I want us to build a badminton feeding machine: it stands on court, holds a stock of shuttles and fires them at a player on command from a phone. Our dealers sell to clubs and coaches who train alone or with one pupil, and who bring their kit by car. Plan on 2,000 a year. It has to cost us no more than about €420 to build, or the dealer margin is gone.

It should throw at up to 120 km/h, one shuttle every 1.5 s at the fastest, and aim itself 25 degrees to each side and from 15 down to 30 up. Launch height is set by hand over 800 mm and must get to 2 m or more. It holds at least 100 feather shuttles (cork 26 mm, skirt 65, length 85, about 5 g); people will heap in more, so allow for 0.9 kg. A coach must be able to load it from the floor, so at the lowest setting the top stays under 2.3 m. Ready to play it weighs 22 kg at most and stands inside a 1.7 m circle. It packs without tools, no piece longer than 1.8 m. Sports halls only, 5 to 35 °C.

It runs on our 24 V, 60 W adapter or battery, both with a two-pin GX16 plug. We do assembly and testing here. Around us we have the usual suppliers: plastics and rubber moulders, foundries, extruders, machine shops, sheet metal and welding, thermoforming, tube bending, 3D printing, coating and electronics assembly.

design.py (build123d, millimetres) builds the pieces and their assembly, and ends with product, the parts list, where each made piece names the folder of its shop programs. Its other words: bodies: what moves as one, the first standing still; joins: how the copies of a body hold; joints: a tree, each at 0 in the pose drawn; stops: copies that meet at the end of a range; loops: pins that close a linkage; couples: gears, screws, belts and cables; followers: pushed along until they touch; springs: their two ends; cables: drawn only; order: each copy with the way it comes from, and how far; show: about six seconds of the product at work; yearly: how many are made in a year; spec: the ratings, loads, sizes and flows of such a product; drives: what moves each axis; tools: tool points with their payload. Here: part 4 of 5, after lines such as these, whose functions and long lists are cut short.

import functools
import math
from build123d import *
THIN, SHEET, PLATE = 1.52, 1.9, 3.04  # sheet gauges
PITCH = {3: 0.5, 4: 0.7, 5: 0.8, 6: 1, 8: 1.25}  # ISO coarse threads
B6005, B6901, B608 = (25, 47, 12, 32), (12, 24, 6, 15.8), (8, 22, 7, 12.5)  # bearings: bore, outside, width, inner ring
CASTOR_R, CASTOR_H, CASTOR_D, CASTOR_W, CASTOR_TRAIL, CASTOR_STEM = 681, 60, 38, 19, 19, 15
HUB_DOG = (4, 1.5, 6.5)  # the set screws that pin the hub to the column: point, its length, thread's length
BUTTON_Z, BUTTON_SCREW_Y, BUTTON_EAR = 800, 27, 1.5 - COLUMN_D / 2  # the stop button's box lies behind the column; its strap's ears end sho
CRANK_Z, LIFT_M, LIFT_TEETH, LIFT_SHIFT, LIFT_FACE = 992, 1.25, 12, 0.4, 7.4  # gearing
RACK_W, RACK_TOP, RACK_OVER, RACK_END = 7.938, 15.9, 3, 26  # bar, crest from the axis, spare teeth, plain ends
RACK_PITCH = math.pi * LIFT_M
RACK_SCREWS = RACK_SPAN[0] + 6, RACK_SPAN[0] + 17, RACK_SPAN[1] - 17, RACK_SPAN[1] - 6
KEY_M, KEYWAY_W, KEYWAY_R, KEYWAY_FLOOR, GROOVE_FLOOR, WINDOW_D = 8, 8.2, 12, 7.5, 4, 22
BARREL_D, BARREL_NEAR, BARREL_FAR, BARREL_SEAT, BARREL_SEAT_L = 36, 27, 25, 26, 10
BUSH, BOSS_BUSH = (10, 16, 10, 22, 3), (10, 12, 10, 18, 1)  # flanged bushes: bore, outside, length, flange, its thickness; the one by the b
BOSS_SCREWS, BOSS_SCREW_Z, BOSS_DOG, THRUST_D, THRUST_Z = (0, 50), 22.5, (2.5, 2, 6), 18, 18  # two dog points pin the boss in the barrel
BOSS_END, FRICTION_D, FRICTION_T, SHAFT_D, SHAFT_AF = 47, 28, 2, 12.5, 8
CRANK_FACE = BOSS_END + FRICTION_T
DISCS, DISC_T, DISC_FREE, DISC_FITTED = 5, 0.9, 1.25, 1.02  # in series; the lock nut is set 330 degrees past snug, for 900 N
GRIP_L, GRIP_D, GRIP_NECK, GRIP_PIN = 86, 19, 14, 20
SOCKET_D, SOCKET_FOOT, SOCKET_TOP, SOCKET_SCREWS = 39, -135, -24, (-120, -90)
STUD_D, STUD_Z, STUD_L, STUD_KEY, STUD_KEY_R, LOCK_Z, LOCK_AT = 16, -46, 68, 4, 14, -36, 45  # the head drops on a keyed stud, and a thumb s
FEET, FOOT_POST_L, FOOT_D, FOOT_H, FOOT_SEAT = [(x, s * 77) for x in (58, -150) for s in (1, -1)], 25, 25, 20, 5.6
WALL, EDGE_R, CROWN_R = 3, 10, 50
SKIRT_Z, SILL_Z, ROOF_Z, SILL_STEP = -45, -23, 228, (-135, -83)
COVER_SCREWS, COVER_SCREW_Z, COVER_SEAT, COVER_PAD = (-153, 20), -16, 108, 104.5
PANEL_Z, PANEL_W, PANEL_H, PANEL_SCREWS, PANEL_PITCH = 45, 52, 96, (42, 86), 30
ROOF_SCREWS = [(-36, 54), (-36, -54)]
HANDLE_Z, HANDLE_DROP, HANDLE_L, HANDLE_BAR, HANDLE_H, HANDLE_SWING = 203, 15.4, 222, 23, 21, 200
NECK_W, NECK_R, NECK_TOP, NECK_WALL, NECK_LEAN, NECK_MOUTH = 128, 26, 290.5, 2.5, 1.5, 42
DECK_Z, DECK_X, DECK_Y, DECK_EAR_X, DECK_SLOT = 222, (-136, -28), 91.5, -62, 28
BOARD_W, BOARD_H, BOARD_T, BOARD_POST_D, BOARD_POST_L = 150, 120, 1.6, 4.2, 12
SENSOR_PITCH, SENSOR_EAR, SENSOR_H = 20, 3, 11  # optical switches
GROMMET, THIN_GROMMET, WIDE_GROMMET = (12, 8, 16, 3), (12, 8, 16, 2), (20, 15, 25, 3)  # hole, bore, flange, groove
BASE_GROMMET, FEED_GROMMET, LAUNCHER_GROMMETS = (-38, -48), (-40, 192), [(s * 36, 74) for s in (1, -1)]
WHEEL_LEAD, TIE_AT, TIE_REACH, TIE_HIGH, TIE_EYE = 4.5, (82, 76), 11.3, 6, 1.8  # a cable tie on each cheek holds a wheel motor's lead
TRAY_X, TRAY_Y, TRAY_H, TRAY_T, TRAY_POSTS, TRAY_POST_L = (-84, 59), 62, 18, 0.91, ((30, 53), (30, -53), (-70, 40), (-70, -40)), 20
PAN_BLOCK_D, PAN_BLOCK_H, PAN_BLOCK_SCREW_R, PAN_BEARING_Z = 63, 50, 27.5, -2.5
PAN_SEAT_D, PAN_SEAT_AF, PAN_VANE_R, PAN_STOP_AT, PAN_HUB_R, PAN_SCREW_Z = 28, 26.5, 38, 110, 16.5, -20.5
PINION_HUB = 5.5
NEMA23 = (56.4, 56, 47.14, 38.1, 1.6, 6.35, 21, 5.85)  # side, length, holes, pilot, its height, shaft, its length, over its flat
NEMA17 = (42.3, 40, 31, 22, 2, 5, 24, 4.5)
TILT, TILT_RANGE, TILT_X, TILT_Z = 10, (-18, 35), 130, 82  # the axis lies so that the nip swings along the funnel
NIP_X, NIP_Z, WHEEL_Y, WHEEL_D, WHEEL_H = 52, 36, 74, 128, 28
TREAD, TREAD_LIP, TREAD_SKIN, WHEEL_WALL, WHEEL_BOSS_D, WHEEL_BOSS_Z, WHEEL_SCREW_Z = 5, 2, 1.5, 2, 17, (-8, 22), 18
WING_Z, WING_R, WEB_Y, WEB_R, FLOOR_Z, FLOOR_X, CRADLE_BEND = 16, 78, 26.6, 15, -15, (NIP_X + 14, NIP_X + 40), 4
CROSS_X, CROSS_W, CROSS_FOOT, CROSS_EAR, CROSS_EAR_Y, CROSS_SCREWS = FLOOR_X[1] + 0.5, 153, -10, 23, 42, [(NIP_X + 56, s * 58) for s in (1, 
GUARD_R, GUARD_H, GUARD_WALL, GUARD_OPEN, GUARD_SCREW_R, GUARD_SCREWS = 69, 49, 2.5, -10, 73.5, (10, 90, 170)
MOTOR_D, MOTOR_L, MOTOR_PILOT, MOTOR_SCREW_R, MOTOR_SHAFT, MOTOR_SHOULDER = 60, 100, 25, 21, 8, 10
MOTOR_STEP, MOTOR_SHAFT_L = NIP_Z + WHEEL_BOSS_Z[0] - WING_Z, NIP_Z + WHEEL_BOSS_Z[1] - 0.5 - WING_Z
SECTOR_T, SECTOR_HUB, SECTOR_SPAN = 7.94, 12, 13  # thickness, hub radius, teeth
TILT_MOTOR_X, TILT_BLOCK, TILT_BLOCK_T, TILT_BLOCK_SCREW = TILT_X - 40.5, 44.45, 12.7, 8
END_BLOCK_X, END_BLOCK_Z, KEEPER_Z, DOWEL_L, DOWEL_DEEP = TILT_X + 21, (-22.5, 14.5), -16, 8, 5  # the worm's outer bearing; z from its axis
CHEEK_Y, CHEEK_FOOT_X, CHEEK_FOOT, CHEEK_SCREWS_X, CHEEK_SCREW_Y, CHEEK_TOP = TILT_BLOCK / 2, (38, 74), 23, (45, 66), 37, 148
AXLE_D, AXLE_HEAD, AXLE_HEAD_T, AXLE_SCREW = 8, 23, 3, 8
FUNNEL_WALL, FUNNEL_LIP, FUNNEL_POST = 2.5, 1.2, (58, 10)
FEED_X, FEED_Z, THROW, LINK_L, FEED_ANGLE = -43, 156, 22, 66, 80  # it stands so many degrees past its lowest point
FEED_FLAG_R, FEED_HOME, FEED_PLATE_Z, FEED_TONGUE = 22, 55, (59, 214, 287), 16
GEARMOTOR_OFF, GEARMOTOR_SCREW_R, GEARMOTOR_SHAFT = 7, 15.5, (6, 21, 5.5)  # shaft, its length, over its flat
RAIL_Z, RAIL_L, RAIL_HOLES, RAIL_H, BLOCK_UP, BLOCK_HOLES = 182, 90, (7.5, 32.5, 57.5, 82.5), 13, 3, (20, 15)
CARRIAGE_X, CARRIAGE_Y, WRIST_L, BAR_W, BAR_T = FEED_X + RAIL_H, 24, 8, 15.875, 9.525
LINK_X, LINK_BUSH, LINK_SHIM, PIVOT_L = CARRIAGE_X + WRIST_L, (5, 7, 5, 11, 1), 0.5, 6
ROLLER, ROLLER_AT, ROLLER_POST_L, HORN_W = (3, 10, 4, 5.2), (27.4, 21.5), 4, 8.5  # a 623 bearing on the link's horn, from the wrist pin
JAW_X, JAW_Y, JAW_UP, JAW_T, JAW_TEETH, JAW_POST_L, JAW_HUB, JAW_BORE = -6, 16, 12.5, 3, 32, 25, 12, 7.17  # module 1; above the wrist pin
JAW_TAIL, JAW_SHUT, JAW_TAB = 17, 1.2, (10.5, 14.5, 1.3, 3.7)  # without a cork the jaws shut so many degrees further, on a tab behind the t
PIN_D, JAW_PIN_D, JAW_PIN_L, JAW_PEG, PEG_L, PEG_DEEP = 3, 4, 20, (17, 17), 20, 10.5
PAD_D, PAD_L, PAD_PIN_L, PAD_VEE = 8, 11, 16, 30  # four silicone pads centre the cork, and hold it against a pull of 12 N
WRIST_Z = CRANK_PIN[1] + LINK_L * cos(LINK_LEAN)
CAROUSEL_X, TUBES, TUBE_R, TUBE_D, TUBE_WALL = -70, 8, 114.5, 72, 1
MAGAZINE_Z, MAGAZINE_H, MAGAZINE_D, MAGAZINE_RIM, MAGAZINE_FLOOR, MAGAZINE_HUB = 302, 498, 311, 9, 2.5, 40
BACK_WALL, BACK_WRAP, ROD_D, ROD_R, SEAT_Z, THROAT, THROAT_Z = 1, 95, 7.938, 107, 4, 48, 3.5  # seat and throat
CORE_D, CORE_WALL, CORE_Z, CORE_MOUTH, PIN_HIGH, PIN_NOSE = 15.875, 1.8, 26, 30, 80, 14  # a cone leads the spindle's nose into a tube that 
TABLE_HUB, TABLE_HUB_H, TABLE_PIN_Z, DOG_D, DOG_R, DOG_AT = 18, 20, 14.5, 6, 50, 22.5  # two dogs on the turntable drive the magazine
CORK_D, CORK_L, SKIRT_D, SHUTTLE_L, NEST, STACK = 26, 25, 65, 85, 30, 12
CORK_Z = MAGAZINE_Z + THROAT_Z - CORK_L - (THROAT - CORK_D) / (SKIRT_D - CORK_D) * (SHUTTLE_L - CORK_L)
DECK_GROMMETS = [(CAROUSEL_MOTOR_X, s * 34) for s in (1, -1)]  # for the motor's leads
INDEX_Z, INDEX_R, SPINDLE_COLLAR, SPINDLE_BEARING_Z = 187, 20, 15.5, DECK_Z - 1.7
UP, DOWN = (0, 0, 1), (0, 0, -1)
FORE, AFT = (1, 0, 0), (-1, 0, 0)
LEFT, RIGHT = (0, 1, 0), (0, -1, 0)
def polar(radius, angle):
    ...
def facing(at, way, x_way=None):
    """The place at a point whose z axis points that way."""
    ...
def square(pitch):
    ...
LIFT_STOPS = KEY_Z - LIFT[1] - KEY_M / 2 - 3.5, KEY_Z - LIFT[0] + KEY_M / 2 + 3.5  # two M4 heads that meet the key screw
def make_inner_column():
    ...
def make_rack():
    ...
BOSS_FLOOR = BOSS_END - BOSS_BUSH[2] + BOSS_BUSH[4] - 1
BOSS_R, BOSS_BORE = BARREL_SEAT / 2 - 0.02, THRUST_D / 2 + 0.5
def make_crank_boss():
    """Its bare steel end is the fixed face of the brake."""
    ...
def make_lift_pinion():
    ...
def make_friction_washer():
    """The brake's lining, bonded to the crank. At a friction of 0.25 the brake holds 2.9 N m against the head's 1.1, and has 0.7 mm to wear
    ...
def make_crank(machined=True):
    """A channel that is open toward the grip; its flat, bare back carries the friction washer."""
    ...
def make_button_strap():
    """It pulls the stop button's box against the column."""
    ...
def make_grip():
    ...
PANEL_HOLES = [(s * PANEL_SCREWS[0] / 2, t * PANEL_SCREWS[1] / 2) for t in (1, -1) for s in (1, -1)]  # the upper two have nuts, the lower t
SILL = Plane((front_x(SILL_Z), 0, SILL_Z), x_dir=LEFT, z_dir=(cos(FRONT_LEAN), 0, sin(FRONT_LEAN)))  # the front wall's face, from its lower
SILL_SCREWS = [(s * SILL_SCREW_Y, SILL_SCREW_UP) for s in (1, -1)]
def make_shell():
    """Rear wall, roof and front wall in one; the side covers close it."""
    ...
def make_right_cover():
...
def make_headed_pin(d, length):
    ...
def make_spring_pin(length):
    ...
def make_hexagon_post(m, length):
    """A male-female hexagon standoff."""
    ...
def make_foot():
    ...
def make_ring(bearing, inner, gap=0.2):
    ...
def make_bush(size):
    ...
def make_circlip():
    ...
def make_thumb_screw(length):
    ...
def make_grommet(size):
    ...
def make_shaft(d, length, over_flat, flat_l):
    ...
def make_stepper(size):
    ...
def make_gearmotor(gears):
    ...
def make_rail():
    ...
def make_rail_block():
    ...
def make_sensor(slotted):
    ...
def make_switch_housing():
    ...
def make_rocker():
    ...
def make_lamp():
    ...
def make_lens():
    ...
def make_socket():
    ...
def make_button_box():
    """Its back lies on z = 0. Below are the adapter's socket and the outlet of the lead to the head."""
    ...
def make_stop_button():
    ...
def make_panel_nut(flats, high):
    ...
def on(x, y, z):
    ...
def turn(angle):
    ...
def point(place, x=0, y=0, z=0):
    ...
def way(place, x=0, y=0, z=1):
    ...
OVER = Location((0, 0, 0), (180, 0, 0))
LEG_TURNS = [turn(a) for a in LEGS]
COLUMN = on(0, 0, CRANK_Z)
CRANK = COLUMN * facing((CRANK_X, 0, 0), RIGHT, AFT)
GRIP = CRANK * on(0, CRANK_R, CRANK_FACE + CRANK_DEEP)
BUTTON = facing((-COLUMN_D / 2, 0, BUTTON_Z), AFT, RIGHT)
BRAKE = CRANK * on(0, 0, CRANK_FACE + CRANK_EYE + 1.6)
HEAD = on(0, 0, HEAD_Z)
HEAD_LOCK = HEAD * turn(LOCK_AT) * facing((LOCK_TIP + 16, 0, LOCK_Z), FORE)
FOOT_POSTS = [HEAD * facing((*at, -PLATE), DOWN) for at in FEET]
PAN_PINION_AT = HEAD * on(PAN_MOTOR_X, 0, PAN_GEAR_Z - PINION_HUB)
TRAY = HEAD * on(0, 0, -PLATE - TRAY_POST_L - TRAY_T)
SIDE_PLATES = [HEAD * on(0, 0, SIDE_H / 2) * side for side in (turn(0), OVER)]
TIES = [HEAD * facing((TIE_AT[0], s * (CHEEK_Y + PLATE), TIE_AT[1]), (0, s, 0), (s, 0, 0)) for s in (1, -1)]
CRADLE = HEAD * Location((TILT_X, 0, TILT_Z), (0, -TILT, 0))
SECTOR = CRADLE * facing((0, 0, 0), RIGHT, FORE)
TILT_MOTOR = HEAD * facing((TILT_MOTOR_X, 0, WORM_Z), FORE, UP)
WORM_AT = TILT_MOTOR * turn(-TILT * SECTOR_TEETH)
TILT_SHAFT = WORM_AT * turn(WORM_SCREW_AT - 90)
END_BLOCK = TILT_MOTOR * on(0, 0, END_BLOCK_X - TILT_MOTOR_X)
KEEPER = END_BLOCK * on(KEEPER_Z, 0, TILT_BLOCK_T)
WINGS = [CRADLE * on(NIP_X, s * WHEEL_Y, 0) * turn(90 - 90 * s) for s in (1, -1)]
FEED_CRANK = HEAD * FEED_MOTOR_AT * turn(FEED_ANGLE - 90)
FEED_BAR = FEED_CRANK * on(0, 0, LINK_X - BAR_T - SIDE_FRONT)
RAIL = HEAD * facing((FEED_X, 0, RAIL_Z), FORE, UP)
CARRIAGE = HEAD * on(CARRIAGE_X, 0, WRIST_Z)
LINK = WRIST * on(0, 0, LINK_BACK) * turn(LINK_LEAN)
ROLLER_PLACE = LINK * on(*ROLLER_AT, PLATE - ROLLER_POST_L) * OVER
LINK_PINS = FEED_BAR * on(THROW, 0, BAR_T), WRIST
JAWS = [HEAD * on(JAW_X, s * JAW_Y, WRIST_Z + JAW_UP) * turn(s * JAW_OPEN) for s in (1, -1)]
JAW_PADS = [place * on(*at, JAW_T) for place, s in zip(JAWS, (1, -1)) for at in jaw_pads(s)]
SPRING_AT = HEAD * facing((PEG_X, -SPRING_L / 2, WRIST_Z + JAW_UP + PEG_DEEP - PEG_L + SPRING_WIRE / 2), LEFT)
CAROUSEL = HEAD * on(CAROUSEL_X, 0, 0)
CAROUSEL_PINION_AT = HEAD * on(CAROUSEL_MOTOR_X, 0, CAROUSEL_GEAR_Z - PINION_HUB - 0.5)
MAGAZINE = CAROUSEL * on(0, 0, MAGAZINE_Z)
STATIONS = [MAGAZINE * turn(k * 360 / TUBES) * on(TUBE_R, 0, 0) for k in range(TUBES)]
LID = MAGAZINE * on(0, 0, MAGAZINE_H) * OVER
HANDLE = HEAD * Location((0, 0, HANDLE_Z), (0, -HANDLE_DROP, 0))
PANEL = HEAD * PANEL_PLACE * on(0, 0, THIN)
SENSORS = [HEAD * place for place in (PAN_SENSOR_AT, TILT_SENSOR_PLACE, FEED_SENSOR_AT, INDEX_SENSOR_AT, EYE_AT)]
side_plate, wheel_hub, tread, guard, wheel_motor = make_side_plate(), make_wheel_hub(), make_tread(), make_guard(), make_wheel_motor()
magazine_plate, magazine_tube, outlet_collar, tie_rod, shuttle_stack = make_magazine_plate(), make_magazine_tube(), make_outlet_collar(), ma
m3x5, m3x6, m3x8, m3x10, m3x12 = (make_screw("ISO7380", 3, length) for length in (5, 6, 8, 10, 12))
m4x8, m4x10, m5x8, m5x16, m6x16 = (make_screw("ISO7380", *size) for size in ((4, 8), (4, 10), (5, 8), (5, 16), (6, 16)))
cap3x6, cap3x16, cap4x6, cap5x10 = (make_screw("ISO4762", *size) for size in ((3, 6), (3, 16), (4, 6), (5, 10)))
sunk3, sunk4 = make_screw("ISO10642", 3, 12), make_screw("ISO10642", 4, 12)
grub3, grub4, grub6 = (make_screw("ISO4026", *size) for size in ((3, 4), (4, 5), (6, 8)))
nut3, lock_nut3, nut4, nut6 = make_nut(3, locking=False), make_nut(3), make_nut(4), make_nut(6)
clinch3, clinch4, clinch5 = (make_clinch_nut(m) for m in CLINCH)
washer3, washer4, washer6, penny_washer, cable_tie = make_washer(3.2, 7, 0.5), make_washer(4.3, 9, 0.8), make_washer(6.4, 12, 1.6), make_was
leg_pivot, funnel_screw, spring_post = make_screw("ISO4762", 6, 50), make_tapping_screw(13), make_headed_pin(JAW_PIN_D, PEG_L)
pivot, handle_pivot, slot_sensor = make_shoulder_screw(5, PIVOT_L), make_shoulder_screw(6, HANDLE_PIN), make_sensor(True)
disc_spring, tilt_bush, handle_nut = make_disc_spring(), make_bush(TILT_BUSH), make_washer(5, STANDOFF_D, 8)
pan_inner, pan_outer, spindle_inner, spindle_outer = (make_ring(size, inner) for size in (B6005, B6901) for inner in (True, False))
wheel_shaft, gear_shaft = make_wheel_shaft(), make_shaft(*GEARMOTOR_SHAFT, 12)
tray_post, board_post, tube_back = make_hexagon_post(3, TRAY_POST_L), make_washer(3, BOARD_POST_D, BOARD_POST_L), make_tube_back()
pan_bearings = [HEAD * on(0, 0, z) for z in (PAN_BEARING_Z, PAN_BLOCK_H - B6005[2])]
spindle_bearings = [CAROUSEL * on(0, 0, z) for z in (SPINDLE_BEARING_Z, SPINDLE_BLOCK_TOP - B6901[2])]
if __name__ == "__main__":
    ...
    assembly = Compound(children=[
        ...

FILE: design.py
        COLUMN * make_inner_column(),  # Inner column-1
        COLUMN * make_rack(),  # Rack-1
        *[COLUMN * facing((RACK_TOP, 0, z), FORE) * sunk3 for z in RACK_SCREWS],  # Rack screw
        *[COLUMN * facing((0, KEYWAY_R, z), LEFT) * cap4x6 for z in LIFT_STOPS],  # Lift stop
        CRANK * make_lift_pinion(),  # Lift pinion-1
        CRANK * make_crank_boss(),  # Crank boss-1
        *[CRANK * turn(-a) * facing((-BOSS_R, 0, BOSS_SCREW_Z), AFT) * make_dog_screw(4, BOSS_DOG) for a in BOSS_SCREWS],  # Boss screw
        CRANK * on(0, 0, -BARREL_FAR) * OVER * make_bush(BUSH),  # Lift bush-1
        CRANK * on(0, 0, BOSS_FLOOR) * OVER * make_bush(BOSS_BUSH),  # Boss bush-1
        CRANK * on(0, 0, BOSS_END) * make_friction_washer(),  # Friction washer-1
        CRANK * on(0, 0, CRANK_FACE) * make_crank(),  # Crank-1
        BRAKE * OVER * make_washer(8.4, 16, 1.6),  # Crank washer-1
        *[BRAKE * on(0, 0, (k + 0.5) * DISC_FITTED) * Rot(180 * k, 0, 0) * disc_spring for k in range(DISCS)],  # Brake spring
        BRAKE * on(0, 0, DISCS * DISC_FITTED) * make_nut(8),  # Crank nut-1
        GRIP * on(0, 0, 0.15) * make_grip(),  # Grip-1
        GRIP * make_shoulder_screw(8, GRIP_PIN),  # Grip screw-1
        on(0, 0, BUTTON_Z) * make_button_strap(),  # Button strap-1
        BUTTON * make_button_box(),  # Button box-1
        BUTTON * make_stop_button(),  # Stop button-1
        *[facing((BUTTON_EAR + THIN, s * BUTTON_SCREW_Y, BUTTON_Z), FORE) * m4x10 for s in (1, -1)],  # Button screw

        HEAD * make_column_adapter(),  # Column adapter-1
        *[HEAD * facing((0, SOCKET_D / 2, z), LEFT) * m5x16 for z in SOCKET_SCREWS],  # Spigot screw
        HEAD * on(-STUD_KEY_R, 0, STUD_Z - 7) * make_dowel(12, STUD_KEY),  # Adapter key-1
        HEAD * make_spigot(),  # Spigot-1
        HEAD_LOCK * make_thumb_screw(16),  # Head screw-1
        HEAD * make_pan_gear(),  # Pan gear-1
        HEAD * facing((PAN_HUB_R, 0, PAN_SCREW_Z), FORE) * m3x8,  # Pan gear screw-1
        *[place * pan_inner for place in pan_bearings],  # Pan bearing inner
        *[place * pan_outer for place in pan_bearings],  # Pan bearing outer
        HEAD * on(0, 0, PAN_BEARING_Z + B6005[2]) * make_pan_spacer(),  # Pan spacer-1
        HEAD * on(0, 0, CLIP_Z) * make_circlip(),  # Pan circlip-1
        HEAD * make_pan_block(),  # Pan block-1
        HEAD * make_base(),  # Base-1
        *[HEAD * facing(*seat) * clinch4 for seat in BASE_NUTS],  # Base nut
        *[HEAD * facing(*seat) * clinch5 for seat in PAN_MOTOR_NUTS],  # Pan motor nut
        *[HEAD * facing(*seat) * clinch5 for seat in FOOT_NUTS],  # Foot nut
        HEAD * on(*BASE_GROMMET, 0) * make_grommet(GROMMET),  # Sensor grommet-1
        *[HEAD * facing((*at, -PLATE), DOWN) * m4x10 for at in PAN_BLOCK_SCREWS],  # Pan block screw
        HEAD * facing((*PAN_STOP_SCREW, -PLATE), DOWN) * cap4x6,  # Pan stop-1
        HEAD * PAN_MOTOR_AT * make_stepper(NEMA23),  # Pan motor-1
        HEAD * PAN_MOTOR_AT * turn(180) * make_shaft(*NEMA23[5:], 15),  # Pan motor shaft-1
        *[HEAD * on(*at, 5) * cap5x10 for at in PAN_MOTOR_SCREWS],  # Pan motor screw
        PAN_PINION_AT * make_pan_pinion(),  # Pan pinion-1
        PAN_PINION_AT * facing((NEMA23[5] / 2 - NEMA23[7] - 4, 0, PINION_HUB / 2), AFT) * grub3,  # Pinion screw-1
        *[HEAD * facing((*at, -PLATE), DOWN) * tray_post for at in TRAY_POSTS],  # Gear cover post
        TRAY * make_gear_cover(),  # Gear cover-1
        *[TRAY * facing((*at, 0), DOWN) * m3x6 for at in TRAY_POSTS],  # Gear cover screw
        *[place * make_hexagon_post(5, FOOT_POST_L) for place in FOOT_POSTS],  # Foot post
        *[place * on(0, 0, FOOT_POST_L) * make_foot() for place in FOOT_POSTS],  # Foot
        *[place * on(0, 0, FOOT_POST_L + FOOT_SEAT) * make_screw("ISO7380", 5, 12) for place in FOOT_POSTS],  # Foot screw
        *[place * slot_sensor for place in SENSORS[:4]],  # Home sensor
        SENSORS[4] * make_sensor(False),  # Shuttle sensor-1
        *[place * on(s * SENSOR_PITCH / 2, 0, SENSOR_EAR) * washer3 for place in SENSORS for s in (1, -1)],  # Sensor washer
        *[place * on(s * SENSOR_PITCH / 2, 0, SENSOR_EAR + 0.5) * m3x6 for place in SENSORS for s in (1, -1)],  # Sensor screw

        *[place * side_plate for place in SIDE_PLATES],  # Side plate
        *[place * facing(*seat) * clinch4 for place in SIDE_PLATES for seat in SIDE_NUTS],  # Side plate nut
        *[HEAD * facing((*at, -PLATE), DOWN) * m4x8 for at in SIDE_SCREWS],  # Side plate screw
        HEAD * make_deck(),  # Deck-1
        *[HEAD * on(*at, DECK_Z) * m4x8 for at in SIDE_SCREWS],  # Deck screw
        *[HEAD * on(*at, DECK_Z) * make_grommet(THIN_GROMMET) for at in DECK_GROMMETS],  # Deck grommet
        *[HEAD * facing(*seat) * clinch3 for seat in ROOF_NUTS],  # Roof nut
        *[HEAD * facing((0, s * DECK_Y, HANDLE_Z), (0, -s, 0)) * handle_nut for s in (1, -1)],  # Handle nut
        *[HEAD * BOARD_AT * on(*at, -BOARD_POST_L) * board_post for at in BOARD_HOLES],  # Board post
        HEAD * BOARD_AT * make_board(),  # Board-1
        *[HEAD * BOARD_AT * on(*at, BOARD_T) * m3x6 for at in BOARD_HOLES],  # Board screw

        HEAD * make_left_cheek(),  # Left cheek-1
        HEAD * make_right_cheek(),  # Right cheek-1
        *[HEAD * facing(*seat) * clinch4 for s in (1, -1) for seat in cheek_nuts(s)],  # Cheek nut
        *[place * cable_tie for place in TIES],  # Cable tie
        *[place * on(0, 0, TIE_EYE) * m4x8 for place in TIES],  # Cable tie screw
        *[HEAD * facing((*at, -PLATE), DOWN) * m4x8 for at in CHEEK_SCREWS],  # Cheek screw
        *[HEAD * facing((TILT_X, s * (CHEEK_Y + PLATE), TILT_Z), (0, s, 0)) * tilt_bush for s in (1, -1)],  # Tilt bush
        TILT_MOTOR * make_tilt_block(),  # Tilt block-1
        END_BLOCK * make_worm_block(),  # Worm block-1
        *[HEAD * facing((x, s * (CHEEK_Y - DOWEL_DEEP), z), (0, s, 0)) * make_dowel(DOWEL_L) for s in (1, -1) for x, z in TILT_DOWELS],  # Tilt dowel
        *[HEAD * facing((x, s * (CHEEK_Y + PLATE), z), (0, s, 0)) * m4x10 for s in (1, -1) for x, z in TILT_BLOCK_SCREWS],  # Tilt block screw
        TILT_MOTOR * turn(90) * make_stepper(NEMA17),  # Tilt motor-1
        TILT_SHAFT * make_shaft(*NEMA17[5:], 15),  # Tilt motor shaft-1
        *[TILT_MOTOR * on(*at, TILT_BLOCK_T) * cap3x16 for at in square(NEMA17[2])],  # Tilt motor screw
        TILT_MOTOR * on(0, 0, WORM_SHOULDER) * make_ring(B608, True),  # Worm bearing inner-1
        TILT_MOTOR * on(0, 0, WORM_SHOULDER) * make_ring(B608, False),  # Worm bearing outer-1
        WORM_AT * make_worm(),  # Worm-1
        WORM_AT * on(0, 0, WORM_FACE) * washer4,  # Worm washer-1
        WORM_AT * on(0, 0, WORM_FACE + 0.8) * m4x10,  # Worm screw-1
        KEEPER * penny_washer,  # Keeper washer-1
        KEEPER * on(0, 0, 1.2) * m4x10,  # Keeper screw-1
        TILT_SHAFT * facing((0, NEMA17[7] - NEMA17[5] / 2 + 4, WORM_HOLES[0]["at"][2]), LEFT) * grub3,  # Pinion screw-2
        SECTOR * make_sector(),  # Sector-1
        SECTOR * on(*TILT_FLAG, SECTOR_T / 2) * OVER * make_dowel(20),  # Tilt flag-1
        SECTOR * facing((SECTOR_HUB, 0, 0), FORE) * make_spring_pin(2 * SECTOR_HUB),  # Sector pin-1
        SECTOR * OVER * make_tilt_axle(),  # Tilt axle-1
        *[CRADLE * facing((s * AXLE_SCREW, WEB_OUT + AXLE_HEAD_T, 0), LEFT) * m3x6 for s in (1, -1)],  # Axle screw
        SECTOR * on(0, 0, WEB_OUT) * penny_washer,  # Axle washer-1
        SECTOR * on(0, 0, WEB_OUT + 1.2) * m4x10,  # Axle end screw-1
        CRADLE * make_cradle(),  # Cradle-1
        HEAD * facing((TILT_STOP[0], CHEEK_Y + PLATE, TILT_STOP[1]), LEFT) * cap4x6,  # Tilt stop-1
        CRADLE * make_cross_bar(),  # Cross bar-1
        *[CRADLE * on(*at, WING_TOP) * sunk4 for at in CROSS_SCREWS],  # Cross bar screw
        *[CRADLE * on(*at, WING_Z - PLATE) * OVER * nut4 for at in CROSS_SCREWS],  # Cross bar nut
        *[place * on(0, 0, WING_Z) * wheel_motor for place in WINGS],  # Wheel motor
        *[place * on(0, 0, WING_Z) * wheel_shaft for place in WINGS],  # Wheel motor shaft
        *[place * on(*at, WING_TOP) * m5x8 for place in WINGS for at in MOTOR_SCREWS],  # Wheel motor screw
        *[place * on(0, 0, NIP_Z) * wheel_hub for place in WINGS],  # Wheel hub
        *[place * on(0, 0, NIP_Z) * tread for place in WINGS],  # Tread
        *[place * facing((0, MOTOR_SHAFT / 2 + 4.5, NIP_Z + WHEEL_SCREW_Z), LEFT) * grub4 for place in WINGS],  # Wheel screw
        *[place * on(0, 0, NIP_Z + WHEEL_BOSS_Z[1]) * penny_washer for place in WINGS],  # Wheel washer
        *[place * on(0, 0, NIP_Z + WHEEL_BOSS_Z[1] + 1.2) * m4x10 for place in WINGS],  # Wheel end screw
        *[place * on(0, 0, WING_TOP) * guard for place in WINGS],  # Guard
        *[CRADLE * on(*at, WING_TOP + GUARD_WALL) * washer3 for at in GUARD_SCREWS_AT],  # Guard washer
        *[CRADLE * on(*at, WING_TOP + GUARD_WALL + 0.5) * m3x12 for at in GUARD_SCREWS_AT],  # Guard screw
        *[CRADLE * on(*at, WING_Z) * OVER * lock_nut3 for at in GUARD_SCREWS_AT],  # Guard nut
        HEAD * make_funnel(),  # Funnel-1
        *[HEAD * facing((FUNNEL_POST[0], s * FUNNEL_POST[1], CHEEK_TOP - PLATE), DOWN) * funnel_screw for s in (1, -1)],  # Funnel screw

        HEAD * make_feed_plate(),  # Feed plate-1
        HEAD * facing((FEED_X, *FEED_GROMMET), FORE) * make_grommet(GROMMET),  # Sensor grommet-2
        *[HEAD * facing((FEED_X, *at), FORE) * make_grommet(WIDE_GROMMET) for at in LAUNCHER_GROMMETS],  # Launcher grommet
        *[HEAD * facing((FEED_X, *at), FORE) * m4x8 for at in FEED_PLATE_SCREWS],  # Feed plate screw
        HEAD * FEED_MOTOR_AT * make_gearmotor(24),  # Feed motor-1
        FEED_CRANK * gear_shaft,  # Feed motor shaft-1
        *[HEAD * facing((FEED_X, *at[1:]), FORE) * washer3 for at in gearmotor_screws(FEED_MOTOR_AT)],  # Feed motor washer
        *[HEAD * facing((FEED_X + 0.5, *at[1:]), FORE) * m3x6 for at in gearmotor_screws(FEED_MOTOR_AT)],  # Feed motor screw
        FEED_BAR * make_feed_crank(),  # Feed crank-1
        FEED_BAR * facing((0, GEARMOTOR_SHAFT[2] - GEARMOTOR_SHAFT[0] / 2 + 5, BAR_T / 2 - 1), LEFT) * grub4,  # Feed crank screw-1
        FEED_BAR * on(-FEED_FLAG_R, 0, BAR_T) * OVER * make_dowel(16),  # Feed flag-1
        RAIL * make_rail(),  # Rail-1
        RAIL * on(WRIST_Z + BLOCK_UP - RAIL_Z, 0, 0) * make_rail_block(),  # Rail block-1
        *[RAIL * on(x, 0, 3.5) * cap3x6 for x in RAIL_HOLES],  # Rail screw
        CARRIAGE * make_carriage(),  # Carriage-1
        *[CARRIAGE * facing((SHEET, *at), FORE) * m3x5 for at in BLOCK_SCREWS],  # Carriage screw
        CARRIAGE * facing((0, 0, 0), FORE) * make_washer(4, STANDOFF_D, WRIST_L),  # Wrist post-1
        LINK * make_link(),  # Link-1
        *[LINK * on(*at, PLATE) * make_bush(LINK_BUSH) for at in LINK_EYES],  # Link bush
        *[place * make_washer(5, 10, LINK_SHIM) for place in LINK_PINS],  # Link shim
        *[place * pivot for place in LINK_PINS],  # Link pin
        ROLLER_PLACE * on(0, 0, -ROLLER_POST_L) * make_washer(3, BOARD_POST_D, ROLLER_POST_L),  # Roller post-1
        ROLLER_PLACE * make_ring(ROLLER, True),  # Roller inner-1
        ROLLER_PLACE * make_ring(ROLLER, False, 0.02),  # Roller outer-1
        ROLLER_PLACE * on(0, 0, ROLLER[2]) * make_washer(3, 5, 0.5),  # Roller shim-1
        ROLLER_PLACE * on(0, 0, ROLLER[2] + 0.5) * m3x8,  # Roller screw-1
        JAWS[0] * make_left_jaw(),  # Left jaw-1
        JAWS[1] * make_right_jaw(),  # Right jaw-1
        JAWS[0] * TAIL * on(-JAW_TAIL, 0, 0) * make_dowel(JAW_PIN_L, JAW_PIN_D),  # Jaw pin-1
        *[CARRIAGE * on(JAW_PIVOT_X, s * JAW_Y, SHELF_Z + SHEET) * OVER * make_washer(4, STANDOFF_D, JAW_POST_L) for s in (1, -1)],  # Jaw pivot
        CARRIAGE * on(JAW_PIVOT_X, 0, POST_END - THIN) * make_jaw_strap(),  # Jaw strap-1
        *[CARRIAGE * on(JAW_PIVOT_X, s * JAW_Y, POST_END - THIN) * OVER * m4x8 for s in (1, -1)],  # Jaw screw
        *[place * make_washer(PIN_D, PAD_D, PAD_L) for place in JAW_PADS],  # Jaw pad
        *[place * on(0, 0, PAD_L) * make_headed_pin(PIN_D, PAD_PIN_L) for place in JAW_PADS],  # Pad pin
        *[place * on(JAW_PEG[0], s * JAW_PEG[1], PEG_DEEP - PEG_L) * OVER * spring_post for place, s in zip(JAWS, (1, -1))],  # Spring post
        SPRING_AT * make_jaw_spring(),  # Jaw spring-1

        CAROUSEL * on(0, 0, DECK_Z) * make_spindle_block(),  # Spindle block-1
        *[CAROUSEL * facing((*at, DECK_Z - SHEET), DOWN) * m3x8 for at in SPINDLE_SCREWS],  # Spindle block screw
        *[place * spindle_inner for place in spindle_bearings],  # Spindle bearing inner
        *[place * spindle_outer for place in spindle_bearings],  # Spindle bearing outer
        CAROUSEL * on(0, 0, SPINDLE_BEARING_Z + B6901[2]) * make_bearing_spacer(),  # Bearing spacer-1
        CAROUSEL * make_spindle(),  # Spindle-1
        CAROUSEL * make_carousel_gear(),  # Carousel gear-1
        CAROUSEL * on(0, 0, INDEX_Z) * make_index_disc(),  # Index disc-1
        CAROUSEL * on(0, 0, INDEX_Z - 1.2) * penny_washer,  # Spindle washer-1
        CAROUSEL * facing((0, 0, INDEX_Z - 1.2), DOWN) * m4x10,  # Spindle screw-1
        HEAD * CAROUSEL_MOTOR_AT * make_gearmotor(26.5),  # Carousel motor-1
        HEAD * CAROUSEL_MOTOR_AT * turn(180) * gear_shaft,  # Carousel motor shaft-1
        *[HEAD * facing((*at[:2], DECK_Z - SHEET), DOWN) * make_screw("ISO7380", 3, 4) for at in gearmotor_screws(CAROUSEL_MOTOR_AT)],  # Carousel motor screw
        CAROUSEL_PINION_AT * make_carousel_pinion(),  # Carousel pinion-1
        CAROUSEL_PINION_AT * facing((GEARMOTOR_SHAFT[0] / 2 - GEARMOTOR_SHAFT[2] - 4, 0, PINION_HUB / 2), AFT) * grub3,  # Pinion screw-3
        CAROUSEL * on(0, 0, TABLE_Z) * make_turntable(),  # Turntable-1
        CAROUSEL * facing((TABLE_HUB / 2, 0, TABLE_Z + TABLE_PIN_Z), FORE) * make_spring_pin(TABLE_HUB),  # Turntable pin-1

        *[place * magazine_plate for place in (MAGAZINE, LID)],  # Magazine plate
        MAGAZINE * on(0, 0, CORE_Z) * make_core_tube(),  # Core tube-1
        *[place * on(0, 0, MAGAZINE_RIM) * tube_back for place in STATIONS],  # Tube back
        *[place * on(0, 0, MAGAZINE_FLOOR) * outlet_collar for place in STATIONS],  # Outlet collar
        *[place * on(0, 0, SEAT_Z) * magazine_tube for place in STATIONS],  # Magazine tube
        *[MAGAZINE * on(*at, SEAT_Z) * tie_rod for at in ROD_AT],  # Tie rod
        *[place * facing((*at, 0), DOWN) * sunk4 for place in (MAGAZINE, LID) for at in ROD_AT],  # Tie rod screw
        *[CAROUSEL * on(*at, CORK_Z) * shuttle_stack for at in TUBE_AT],  # Shuttles

        HEAD * make_shell(),  # Shell-1
        *[HEAD * on(*at, ROOF_Z) * m3x10 for at in ROOF_SCREWS],  # Roof screw
        *[HEAD * Location(SILL) * on(*at, 0) * m4x10 for at in SILL_SCREWS],  # Sill screw
        HEAD * make_left_cover(),  # Left cover-1
        HEAD * make_right_cover(),  # Right cover-1
        *[HEAD * facing((x, s * COVER_SEAT, COVER_SCREW_Z), (0, s, 0)) * m4x10 for s in (1, -1) for x in COVER_SCREWS],  # Cover screw
        CAROUSEL * on(0, 0, ROOF_Z) * make_neck(),  # Neck-1
        *[CAROUSEL * on(*at, NECK_TOP) * m3x8 for at in NECK_SCREWS],  # Neck screw
        HANDLE * make_handle(),  # Handle-1
        *[HEAD * facing((0, s * DECK_Y, HANDLE_Z), (0, s, 0)) * handle_pivot for s in (1, -1)],  # Handle pivot
        PANEL * on(0, 0, -THIN) * make_panel(),  # Panel-1
        *[PANEL * on(*at, 0) * m3x8 for at in PANEL_HOLES],  # Panel screw
        *[PANEL * on(*at, -THIN - WALL) * OVER * nut3 for at in PANEL_HOLES[:2]],  # Panel nut
        PANEL * make_switch_housing(),  # Switch-1
        PANEL * Location((0, 0, 1.1), (0, 8, 0)) * make_rocker(),  # Switch rocker-1
        PANEL * on(0, PANEL_PITCH, 0) * make_lamp(),  # Lamp-1
        PANEL * on(0, PANEL_PITCH, 0) * make_lens(),  # Lamp lens-1
        PANEL * on(0, PANEL_PITCH, -THIN - 2.5) * make_panel_nut(19, 2.5),  # Lamp nut-1
        PANEL * on(0, -PANEL_PITCH, -THIN) * make_socket(),  # Socket-1
        PANEL * on(0, -PANEL_PITCH, 0) * make_panel_nut(18, 2),  # Socket nut-1
    ])


# ---------------------------------------------------------------- The product

def copies(name, count=1, first=1):
    return [f"{name}-{k}" for k in range(first, first + count)]


def one(*names):
    return [f"{name}-1" for name in names]


def made(name, material, finish, **more):
    return {name: dict(folder=name.lower().replace(" ", "_"), material=material, finish=finish, **more)}


def standard(size, *names, finish="zinc steel"):
    return {name: dict(bought=size, finish=finish) for name in names}


def unit(name, bought, material, finish, grams, *threads, **more):
    return {name: dict(bought=bought, material=material, finish=finish, grams=grams, **more, **({"threads": list(threads)} if threads else {}))}


def thread(male, d, start, end, at=(0, 0), pitch=None):
    return {"male": male, "d": d, "pitch": pitch or PITCH[d], "from": [*at, start], "to": [*at, end]}


def put(names, come=None, travel=40):
    return {"put": names if isinstance(names, list) else [names], **({"from": list(come), "travel": travel} if come else {})}


def put_each(name, ways, travel=40, first=1):
    return [put(f"{name}-{k}", come, travel) for k, come in enumerate(ways, first)]


def group(name, steps, come, travel):
    return [{"group": name, "steps": steps}, put(f"@{name}", come, travel)]


def hinge(name, base, place, axis, span=None, moves=None, **more):
    return dict(name=name, type="hinge", on=base, moves=moves or name, at=point(place), axis=list(axis), **({"range": list(span)} if span else {}), **more)


def slide(name, base, moves, place, span, **more):
    return dict(name=name, type="slide", on=base, moves=moves, at=point(place), axis=list(UP), range=list(span), **more)


STEEL, SHEET_STEEL, BAR_STEEL, GEAR_STEEL = "mild steel S235", "steel DC01", "free-cutting steel 11SMnPb30", "alloy steel 42CrMo4"
ALU, SHEET_ALU, CAST, ACETAL = "aluminium 6061-T6", "aluminium 5052-H32", "aluminium A380", "acetal (POM)"
BLACK, CHARCOAL, SHELL_COLOUR = "#141416 paint", "#2a2a2d plastic", "#2b2b2e plastic"
PAN_MOTOR, TILT_STEPPER = "hybrid stepper motor NEMA 23, 56 long, D shaft 6.35, 2.8 A, 1.2 N m", "hybrid stepper motor NEMA 17, 40 long, D shaft 5, 1.5 A, 0.42 N m"
FEED_MOTOR, CAROUSEL_MOTOR = "gear motor 37 mm, 24 V, 60 rpm, 0.5 N m", "gear motor 37 mm, 24 V, 35 rpm, 0.7 N m"
WHEEL_MOTOR = "brushed DC motor 60 x 100 with Hall speed sensor, shouldered 8 mm D shaft tapped M4, 24 V 30 W, 6500 rpm, 0.05 N m"
CASTOR, PROFILE_RAIL = "swivel castor 38 x 19 with brake, stem M8 x 15, 25 kg", f"profile rail and carriage miniature 12, standard, {RAIL_L} long, 2.84 kN"
STOP_BUTTON = "latching stop button 40 in a box 68 x 68 x 45 with two M4 inserts, 24 V DC, 2-pin GX16 socket, coiled lead 0.6 to 1.8 m with GX16 plug"
STAR_KNOB, SWITCH = "star knob 32, M6x12 stud, DIN 6336", "snap-in rocker switch KCD4, 2-pole, 16 A"
LAMP, SOCKET = "panel indicator lamp 16 mm, LED, 24 V DC, green", "GX16 power socket for a panel, 2 pins, 7 A"
PENNY_WASHER, BUSH_PLASTIC = "large or penny washer M4, 16 x 1.2, zinc steel", "filled pa6 with solid lubricant"
GEARMOTOR_THREADS = [thread(False, 3, 0, -3, (x, y - GEARMOTOR_OFF)) for x, y in (polar(GEARMOTOR_SCREW_R, 30 + 60 * k) for k in range(6))]

PIECES = {
    **made("Outer column", STEEL, BLACK), **made("Stop ring", STEEL, BLACK), **made("Leg", ALU, BLACK), **made("Leg lug", ALU, BLACK),
    **made("Shoe", SHEET_ALU, BLACK), **made("Castor boss", ALU, BLACK), **made("Brace", STEEL, BLACK),
    **made("Brace collar", CAST, BLACK), **made("Leg hub", CAST, "#2a2a2d paint"), **made("Crank box", CAST, "#2a2a2d paint"), **made("Crank", CAST, "#2a2a2d paint"),
    **made("Guide sleeve", ACETAL, CHARCOAL), **made("Inner column", "aluminium 6063-T6", BLACK), **made("Rack", GEAR_STEEL, "blackened steel"),
    **made("Lift pinion", GEAR_STEEL, "blackened steel"), **made("Crank boss", BAR_STEEL, "blackened steel"), **made("Friction washer", "phenolic laminate", CHARCOAL),
    **made("Grip", "PA6-GF30", CHARCOAL), **made("Button strap", SHEET_STEEL, BLACK),
    **made("Column adapter", ALU, "aluminium"), **made("Spigot", ALU, "aluminium"),
    **made("Pan gear", ACETAL, "white plastic"), **made("Pan block", ALU, "aluminium"), **made("Pan spacer", ALU, "aluminium"), **made("Pan pinion", "brass C360", "brass"),
    **made("Base", STEEL, BLACK), **made("Gear cover", SHEET_ALU, BLACK), **made("Side plate", SHEET_ALU, BLACK), **made("Deck", STEEL, BLACK),
    **made("Board", "FR4", "green plastic"),
    **made("Left cheek", STEEL, BLACK), **made("Right cheek", STEEL, BLACK), **made("Tilt block", ALU, "aluminium"), **made("Worm block", ALU, "aluminium"),
    **made("Worm", BAR_STEEL, "steel"), **made("Sector", "phosphor bronze", "bronze"), **made("Tilt axle", BAR_STEEL, "blackened steel"),
    **made("Cradle", SHEET_ALU, "#2a2a2d paint"), **made("Cross bar", SHEET_ALU, "aluminium"), **made("Wheel hub", CAST, "aluminium"), **made("Tread", "rubber NBR", "#e2e2de plastic"),
    **made("Guard", "ABS", SHELL_COLOUR), **made("Funnel", ACETAL, "#d8d8d8 plastic"),
    **made("Feed plate", STEEL, BLACK), **made("Feed crank", ALU, "aluminium"), **made("Carriage", SHEET_STEEL, "zinc steel"),
    **made("Link", STEEL, "zinc steel"), **made("Jaw strap", SHEET_STEEL, "zinc steel"),
    **made("Left jaw", ACETAL, CHARCOAL), **made("Right jaw", ACETAL, CHARCOAL), **made("Jaw spring", "spring steel", "steel"),
    **made("Spindle block", ALU, "aluminium"), **made("Bearing spacer", ALU, "aluminium"),
    **made("Spindle", BAR_STEEL, "blackened steel"), **made("Carousel gear", ACETAL, "white plastic"),
    **made("Carousel pinion", "brass C360", "brass"), **made("Index disc", SHEET_STEEL, "zinc steel"), **made("Turntable", "PA6-GF30", CHARCOAL),
    **made("Magazine plate", "ABS", "#1c1c1e plastic"), **made("Tube back", "PVC", "#2a2d35 plastic"), **made("Outlet collar", "TPU", "#1c1c1e plastic"),
    **made("Magazine tube", "PC", "clear"), **made("Tie rod", ALU, "aluminium"), **made("Core tube", "aluminium 6063-T6", "aluminium"),
    **made("Shell", "ABS", SHELL_COLOUR), **made("Left cover", "ABS", SHELL_COLOUR), **made("Right cover", "ABS", SHELL_COLOUR), **made("Neck", "ABS", SHELL_COLOUR),
    **made("Handle", "PA6-GF30", "#1c1c1e plastic"), **made("Panel", SHEET_STEEL, "#55565a paint"),

    # Set screws, shoulder screws, and the screws in metal on launcher, feed and spindle go in with medium thread lock. None is used at plastic: the guards have lock nuts.
    **standard("ISO7380 M3x4", "Carousel motor screw"), **standard("ISO7380 M3x5", "Carriage screw"),
    **standard("ISO7380 M3x6", "Sensor screw", "Feed motor screw", "Gear cover screw", "Board screw", "Axle screw"), **standard("ISO7380 M3x12", "Guard screw"),
    **standard("ISO7380 M3x8", "Spindle block screw", "Neck screw", "Panel screw", "Pan gear screw", "Roller screw"), **standard("ISO7380 M3x10", "Roof screw"),
    **standard("ISO7380 M4x8", "Side plate screw", "Deck screw", "Cheek screw", "Feed plate screw", "Cable tie screw", "Jaw screw"),
    **standard("ISO7380 M4x10", "Pan block screw", "Tilt block screw", "Spindle screw", "Axle end screw", "Cover screw", "Sill screw", "Worm screw", "Keeper screw", "Wheel end screw", "Button screw"),
    **standard("ISO7380 M5x8", "Wheel motor screw"), **standard("ISO7380 M5x12", "Foot screw"), **standard("ISO7380 M5x16", "Spigot screw"),
    **standard("ISO7380 M6x16", "Brace bolt", finish="blackened steel"), **standard("ISO7380 M8x16", "Key screw", finish="blackened steel"),
    **standard("ISO4762 M3x6", "Rail screw"), **standard("ISO4762 M3x16", "Tilt motor screw"),
    **standard("ISO4762 M4x6", "Lift stop", "Pan stop", "Tilt stop", finish="blackened steel"), **standard("ISO4762 M5x10", "Pan motor screw"),
    **standard("ISO10642 M3x12", "Rack screw", finish="blackened steel"), **standard("ISO10642 M4x12", "Tie rod screw", "Cross bar screw", finish="blackened steel"),
    **standard("ISO4026 M3x4", "Pinion screw", finish="blackened steel"), **standard("ISO4026 M4x5", "Wheel screw", "Feed crank screw", finish="blackened steel"),
    **standard("ISO4026 M6x8", "Box screw", finish="blackened steel"), **standard("TAPPING 2.9x13", "Funnel screw"),
    **standard("ISO4032 M3", "Panel nut"), **standard("ISO10511 M3", "Guard nut"), **standard("ISO10511 M4", "Cross bar nut"), **standard("ISO7040 M8", "Crank nut"),
    **standard("ISO4762 M6x50", "Leg pivot", finish="blackened steel"), **standard("ISO7040 M6", "Leg nut", "Brace nut", finish="blackened steel"),
    **standard("ISO7089 M3", "Feed motor washer", "Sensor washer", "Guard washer"), **standard("ISO7089 M4", "Worm washer"),
    **standard("ISO7089 M6", "Leg washer", finish="blackened steel"), **standard("ISO7089 M8", "Crank washer"),
    **standard("ISO2338 3x8", "Tilt dowel"), **standard("ISO2338 3x16", "Feed flag"), **standard("ISO2338 3x20", "Tilt flag"), **standard("ISO2338 4x12", "Adapter key"),
    **standard("CLINCH M3", "Roof nut"), **standard("CLINCH M4", "Base nut", "Side plate nut", "Cheek nut"), **standard("CLINCH M5", "Pan motor nut", "Foot nut"),
    **standard("STANDOFF M3x4", "Roller post"), **standard("STANDOFF M4x25", "Jaw pivot"), **standard("STANDOFF M3x12", "Board post"), **standard("STANDOFF M4x8", "Wrist post"), **standard("STANDOFF M5x8", "Handle nut"),
    **standard("BEARING 6005", "Pan bearing inner", "Pan bearing outer", finish="steel"), **standard("BEARING 608", "Worm bearing inner", "Worm bearing outer", finish="steel"),
    **standard("BEARING 6901", "Spindle bearing inner", "Spindle bearing outer", finish="steel"), **standard("BEARING 623", "Roller inner", "Roller outer", finish="steel"),

    **unit("Collar screw", "knurled thumb screw M5 x 10, low, head 20 x 4", "stainless steel 303", "blackened steel", 10.8, thread(True, 5, 0, -10)),
    **unit("Head screw", "knurled thumb screw M5 x 16, low, head 20 x 4", "stainless steel 303", "blackened steel", 11.7, thread(True, 5, 0, -16)),
    **unit("Foot", "conical rubber foot, 25 across and 20 high, with a moulded-in washer for M5", "rubber", "black rubber", 9.5),
    **unit("Foot post", "steel hexagon spacer M5 x 25 with a 10 mm stud", "steel", "blackened steel", 10.7, thread(True, 5, -1.2, -10), thread(False, 5, FOOT_POST_L, FOOT_POST_L - 10)),
    **unit("Hub screw", "set screw ISO 4028 M6 x 8, short dog point, 45H", "alloy steel", "blackened steel", 1.2, thread(True, 6, HUB_DOG[2], 0)),
    **unit("Boss screw", "set screw ISO 4028 M4 x 8, long dog point, 45H", "alloy steel", "blackened steel", 0.55, thread(True, 4, BOSS_DOG[2], 0)),
    **unit("Leg plug", "tube end plug for tube dia. 28.6 x 1-2", "polyethylene", "black plastic", 3.7),
    **unit("Deck grommet", "rubber grommet for a 12 mm hole, 12 x 8, 2 mm panel", "rubber", "black rubber", 0.95, flexible=True),
    **unit("Sensor grommet", "rubber grommet for a 12 mm hole, 12 x 8, 3 mm panel", "rubber", "black rubber", 1.03, flexible=True),
    **unit("Launcher grommet", "rubber grommet for a 20 mm hole, 20 x 15, 3 mm panel", "rubber", "black rubber", 2.17, flexible=True),
    **unit("Cable tie", "nylon cable tie with an M4 screw eye, 3.6 wide, closed round 4.5 and cut off", "pa66", "black plastic", 0.5),
    **unit("Castor stem", CASTOR, "steel", "zinc steel", 30, thread(True, 8, 0, CASTOR_STEM)), **unit("Castor fork", CASTOR, "steel", "zinc steel", 55),
    **unit("Castor wheel", CASTOR, "rubber on pp", "black rubber", 22),
    **unit("Lock knob", STAR_KNOB, "pa6, glass-filled", "black plastic", 9), **unit("Lock knob stud", STAR_KNOB, "zinc steel", "zinc steel", 5.8, thread(True, 6, 0, -12)),
    **unit("Lift bush", "flanged sintered bush 10 x 16 x 10, flange 22 x 3", "sintered bronze SINT-A50, oil-soaked", "bronze", 11.6),
    **unit("Boss bush", "flanged plain bush 10 x 12 x 10, flange 18, plastic", BUSH_PLASTIC, "dark grey plastic", 0.71),
    **unit("Brake spring", "disc spring DIN 2093 A, 16 x 8.2 x 0.9, 1010 N", "spring steel 51CrV4", "blackened steel", 1.05, flexible=True),
    **unit("Grip screw", "shoulder screw 8 x 20, M6, ISO 7379, 12.9", "alloy steel 12.9", "blackened steel", 15.1, thread(True, 6, -2.6, -11)),
    **unit("Handle pivot", "shoulder screw 6 x 16, M5, ISO 7379, 12.9", "alloy steel 12.9", "zinc steel", 7.3, thread(True, 5, -2.4, -9.5)),
    **unit("Link pin", "precision shoulder screw 5 x 6, thread M4 x 7, 12.9", "alloy steel 12.9", "blackened steel", 3.3, thread(True, 4, -1.2, -7)),
    **unit("Link bush", "flanged plain bush 5 x 7 x 5, flange 11, plastic", BUSH_PLASTIC, "dark grey plastic", 0.22),
    **unit("Link shim", "shim ring 5 x 10 x 0.5, steel, DIN 988", "steel", "steel", 0.23), **unit("Roller shim", "shim ring 3 x 5 x 0.5, steel", "steel", "steel", 0.05),
    **unit("Pan circlip", "shaft circlip DIN 471 25 x 1.2, groove 23.9 x 1.3", "spring steel", "blackened steel", 1.8, flexible=True),
    **unit("Sector pin", "slotted spring pin ISO 8752 3 x 24, heavy duty, 6.32 kN", "spring steel", "blackened steel", 0.8, flexible=True),
    **unit("Turntable pin", "slotted spring pin ISO 8752 3 x 18, heavy duty, 6.32 kN", "spring steel", "blackened steel", 0.6, flexible=True),
    **unit("Jaw pin", "hardened dowel pin 4 m6 x 20, steel, ISO 8734", "hardened steel, 60 HRC", "ground steel", 1.97),
    **unit("Jaw pad", "silicone sleeve 3 x 8 x 11, 50 Shore A", "silicone", "black rubber", 0.55),
    **unit("Pad pin", "grooved pin 3 x 16, round head, steel, ISO 8746", "steel", "zinc steel", 1.1),
    **unit("Spring post", "grooved pin 4 x 20, round head, steel, ISO 8746", "steel", "zinc steel", 2.5),
    **{name: piece for place in ("Spindle", "Axle", "Keeper", "Wheel") for name, piece in unit(f"{place} washer", PENNY_WASHER, "mild steel", "zinc steel", 1.8).items()},
    **unit("Tilt bush", "flanged plain bush 8 x 10 x 5.5, flange 15, plastic", BUSH_PLASTIC, "dark grey plastic", 0.4),
    **unit("Gear cover post", "brass hexagon spacer M3 x 20 with a 6 mm stud", "brass", "brass", 4.5, thread(True, 3, -0.75, -6), thread(False, 3, TRAY_POST_L, TRAY_POST_L - 6)),
    **unit("Pan motor", PAN_MOTOR, "laminated steel", "black paint", 694), **unit("Pan motor shaft", PAN_MOTOR, "stainless steel 303", "steel", 5.9),
    **unit("Tilt motor", TILT_STEPPER, "laminated steel", "black paint", 276, *(thread(False, 3, 0, -4.5, at) for at in square(NEMA17[2]))),
    **unit("Tilt motor shaft", TILT_STEPPER, "stainless steel 303", "steel", 4.1),
    **unit("Wheel motor", WHEEL_MOTOR, "steel", BLACK, 730, *(thread(False, 5, 0, -8, at) for at in MOTOR_SCREWS)),
    **unit("Wheel motor shaft", WHEEL_MOTOR, "steel", "steel", 21, thread(False, 4, MOTOR_SHAFT_L, MOTOR_SHAFT_L - 10)),
    **unit("Feed motor", FEED_MOTOR, "steel", "zinc steel", 158, *GEARMOTOR_THREADS), **unit("Feed motor shaft", FEED_MOTOR, "steel", "steel", 7),
    **unit("Carousel motor", CAROUSEL_MOTOR, "steel", "zinc steel", 163, *GEARMOTOR_THREADS), **unit("Carousel motor shaft", CAROUSEL_MOTOR, "steel", "steel", 7),
    **unit("Rail", PROFILE_RAIL, "bearing steel", "steel", 59),
    **unit("Rail block", PROFILE_RAIL, "bearing steel", "steel", 34, *(thread(False, 3, RAIL_H, RAIL_H - 3.5, (z - BLOCK_UP, y)) for y, z in BLOCK_SCREWS)),
    **unit("Home sensor", "slotted optical switch with leads, slot 5, 3.3 V 15 mA", "pc", "black plastic", 3),
    **unit("Shuttle sensor", "reflective optical sensor with leads, range 100, 3.3 V 15 mA", "pc", "black plastic", 4),
    **unit("Switch", SWITCH, "pa66", "black plastic", 10.9), **unit("Switch rocker", SWITCH, "pa66", "black plastic", 3.6),
    **unit("Lamp", LAMP, "brass, nickel-plated", "nickel", 22.7, thread(True, 16, 0, -24, pitch=1)), **unit("Lamp lens", LAMP, "pc", "#58c840 plastic", 0.4),
    **unit("Lamp nut", LAMP, "brass, nickel-plated", "nickel", 2.4, thread(False, 16, 0, 2.5, pitch=1)),
    **unit("Socket", SOCKET, "zinc alloy, nickel plated", "nickel", 11.7, thread(True, 16, 0, 11.5, pitch=1)),
    **unit("Socket nut", SOCKET, "brass, nickel plated", "nickel", 1.4, thread(False, 16, 0, 2, pitch=1)),
    **unit("Button box", STOP_BUTTON, "ABS", "#e0b81c plastic", 210, *(thread(False, 4, 0, 8, (s * BUTTON_SCREW_Y, 0)) for s in (1, -1))),
    **unit("Stop button", STOP_BUTTON, "pa66", "#c02020 plastic", 40),
    **unit("Shuttles", f"{STACK} feather shuttlecocks, nested", "cork", "#f2f2f2 plastic", 62, prop=True)}

FOUR, SIDES = (1, 2, 3, 4), ((1, "left"), (2, "right"))
BODIES = {
    "stand": one("Outer column"),
    "collar": one("Brace collar") + copies("Brace bolt", 4) + copies("Brace nut", 4),
    "collar screw": one("Collar screw"),
    **{f"leg {k}": [f"{name}-{k}" for name in ("Leg", "Leg lug", "Shoe", "Castor boss", "Leg plug", "Castor stem")] + [f"Brace bolt-{k + 4}", f"Brace nut-{k + 4}"] for k in FOUR},
    **{f"brace {k}": [f"Brace-{k}"] for k in FOUR},
    **{f"castor {k}": [f"Castor fork-{k}"] for k in FOUR},
    **{f"castor wheel {k}": [f"Castor wheel-{k}"] for k in FOUR},
    "lock knob": one("Lock knob", "Lock knob stud"),
    "crank": one("Lift pinion", "Crank", "Friction washer", "Crank washer", "Crank nut", "Grip screw") + copies("Brake spring", DISCS),
    "grip": one("Grip"),
    "column": one("Inner column", "Rack", "Column adapter", "Adapter key", "Spigot", "Head screw", "Pan gear", "Pan gear screw", "Pan spacer", "Pan circlip")
              + copies("Rack screw", 4) + copies("Lift stop", 2) + copies("Spigot screw", 2) + copies("Pan bearing inner", 2),
    "head": one("Base", "Pan block", "Pan stop", "Pan motor", "Gear cover", "Shuttle sensor", "Deck", "Board", "Left cheek", "Right cheek", "Tilt block", "Tilt motor", "Worm bearing outer",
                "Worm block", "Keeper washer", "Keeper screw", "Tilt stop",
                "Funnel", "Feed plate", "Feed motor", "Rail", "Spindle block", "Carousel motor", "Shell", "Left cover", "Right cover", "Neck", "Panel", "Switch", "Lamp", "Lamp lens",
                "Lamp nut", "Socket", "Socket nut")
            + [copy for name, count in {
                "Pan bearing outer": 2, "Pan block screw": 4, "Pan motor screw": 4, "Gear cover post": 4, "Gear cover screw": 4, "Home sensor": 4, "Sensor screw": 10, "Side plate": 2,
                "Side plate screw": 4, "Deck screw": 4, "Handle nut": 2, "Board post": 4, "Board screw": 4, "Cheek screw": 4, "Tilt bush": 2, "Tilt block screw": 8, "Tilt dowel": 4, "Tilt motor screw": 4,
                "Funnel screw": 2, "Feed plate screw": 4, "Feed motor screw": 3, "Rail screw": 4, "Spindle block screw": 4, "Spindle bearing outer": 2, "Carousel motor screw": 3,
                "Base nut": 7, "Pan motor nut": 4, "Side plate nut": 14, "Cheek nut": 7, "Roof nut": 2, "Feed motor washer": 3, "Sensor washer": 10,
                "Deck grommet": 2, "Sensor grommet": 2, "Launcher grommet": 2, "Cable tie": 2, "Cable tie screw": 2,
                "Foot nut": 4, "Foot post": 4, "Foot": 4, "Foot screw": 4, "Roof screw": 2, "Sill screw": 2, "Cover screw": 4, "Neck screw": 2, "Handle pivot": 2, "Panel screw": 4, "Panel nut": 2}.items() for copy in copies(name, count)],
    "pan rotor": one("Pan motor shaft", "Pan pinion", "Pinion screw"),
    "worm": one("Tilt motor shaft", "Worm", "Worm bearing inner", "Worm washer", "Worm screw") + ["Pinion screw-2"],
    "launcher": one("Cradle", "Cross bar", "Sector", "Tilt flag", "Sector pin", "Tilt axle", "Axle washer", "Axle end screw") + copies("Wheel motor screw", 8)
                + [copy for name in ("Guard screw", "Guard washer", "Guard nut") for copy in copies(name, 6)]
                + [copy for name in ("Axle screw", "Cross bar screw", "Cross bar nut", "Wheel motor", "Guard") for copy in copies(name, 2)],
    **{f"{side} wheel": [f"{name}-{k}" for name in ("Wheel motor shaft", "Wheel hub", "Tread", "Wheel screw", "Wheel washer", "Wheel end screw")] for k, side in SIDES},
    "feed crank": one("Feed motor shaft", "Feed crank", "Feed crank screw", "Feed flag", "Link pin", "Link shim"),
    "link": one("Link", "Roller post", "Roller inner", "Roller shim", "Roller screw") + copies("Link bush", 2),
    "roller": one("Roller outer"),
    "carriage": one("Carriage", "Rail block", "Wrist post", "Jaw strap", "Jaw spring") + ["Link pin-2", "Link shim-2"] + copies("Carriage screw", 4) + copies("Jaw pivot", 2) + copies("Jaw screw", 2),
    "left jaw": one("Left jaw", "Jaw pin", "Spring post") + copies("Jaw pad", 2) + copies("Pad pin", 2),
    "right jaw": ["Right jaw-1", "Spring post-2"] + copies("Jaw pad", 2, 3) + copies("Pad pin", 2, 3),
    "carousel": one("Spindle", "Bearing spacer", "Carousel gear", "Index disc", "Spindle washer", "Spindle screw", "Turntable", "Turntable pin") + copies("Spindle bearing inner", 2),
    "carousel rotor": one("Carousel motor shaft", "Carousel pinion") + ["Pinion screw-3"],
    "magazine": one("Core tube") + copies("Magazine plate", 2) + copies("Tie rod screw", 2 * TUBES) + [copy for name in ("Outlet collar", "Magazine tube", "Tube back", "Tie rod", "Shuttles") for copy in copies(name, TUBES)],
    "handle": one("Handle"),
    "rocker": one("Switch rocker")}

CLINCHED = {"Base-1": copies("Base nut", 7) + copies("Pan motor nut", 4) + copies("Foot nut", 4), "Side plate-1": copies("Side plate nut", 7), "Side plate-2": copies("Side plate nut", 7, 8),
            "Left cheek-1": copies("Cheek nut", 4), "Right cheek-1": copies("Cheek nut", 3, 5), "Deck-1": copies("Roof nut", 2)}
GROMMETED = {"Base-1": one("Sensor grommet"), "Feed plate-1": ["Sensor grommet-2", *copies("Launcher grommet", 2)], "Deck-1": copies("Deck grommet", 2)}
JOINS = [
    ["Stop ring-1", "Outer column-1", "weld"],
    *([f"{a}-{k}", f"{b}-{k}", how] for k in FOUR for a, b, how in (("Leg lug", "Leg", "weld"), ("Shoe", "Leg", "weld"), ("Castor boss", "Shoe", "weld"), ("Leg plug", "Leg", "press"))),
    ["Lift bush-1", "Crank box-1", "press"], ["Boss bush-1", "Crank boss-1", "press"], ["Friction washer-1", "Crank-1", "glue"],
    *([f"{a}-{k}", f"{b}-1", "press"] for k in (1, 2) for a, b in (
        ("Pan bearing outer", "Pan block"), ("Spindle bearing outer", "Spindle block"), ("Handle nut", "Deck"), ("Link bush", "Link"), ("Jaw pivot", "Carriage"))),
    ["Tilt bush-1", "Left cheek-1", "press"], ["Tilt bush-2", "Right cheek-1", "press"],
    *([f"Tilt dowel-{k}", block, "press"] for k, block in enumerate(one("Tilt block", "Worm block") * 2, 1)),
    *([f"{a}-1", f"{b}-1", "press"] for a, b in (
        ("Worm bearing outer", "Worm block"), ("Tilt flag", "Sector"), ("Sector pin", "Sector"), ("Feed flag", "Feed crank"),
        ("Adapter key", "Column adapter"), ("Wrist post", "Carriage"), ("Roller post", "Link"), ("Jaw pin", "Left jaw"), ("Spring post", "Left jaw"), ("Turntable pin", "Spindle"))),
    ["Spring post-2", "Right jaw-1", "press"], *([f"Pad pin-{k}", jaw, "press"] for k, jaw in enumerate(one("Left jaw", "Left jaw", "Right jaw", "Right jaw"), 1)),
    *([f"Tread-{k}", f"Wheel hub-{k}", "overmould"] for k in (1, 2)),
    *([f"Board post-{k + 1}", f"Side plate-{2 - k // 2}", "press"] for k in range(4)),
    *([nut, sheet, "press"] for sheet, nuts in CLINCHED.items() for nut in nuts),  # these and the standoffs are clinched before the sheet is coated
    *([grommet, sheet, "snap"] for sheet, grommets in GROMMETED.items() for grommet in grommets),
    ["Stop button-1", "Button box-1", "press"], ["Switch-1", "Panel-1", "snap"], ["Lamp lens-1", "Lamp-1", "press"],
    *([f"Shuttles-{k + 1}", f"Outlet collar-{k + 1}", "rests"] for k in range(TUBES))]

LIFT_RATE = RACK_PITCH * LIFT_TEETH / 360  # mm a degree of the crank
SIDEWAYS, BACKWAYS = ([way(place, 0, s, 0) for place in LEG_TURNS] for s in (1, -1))
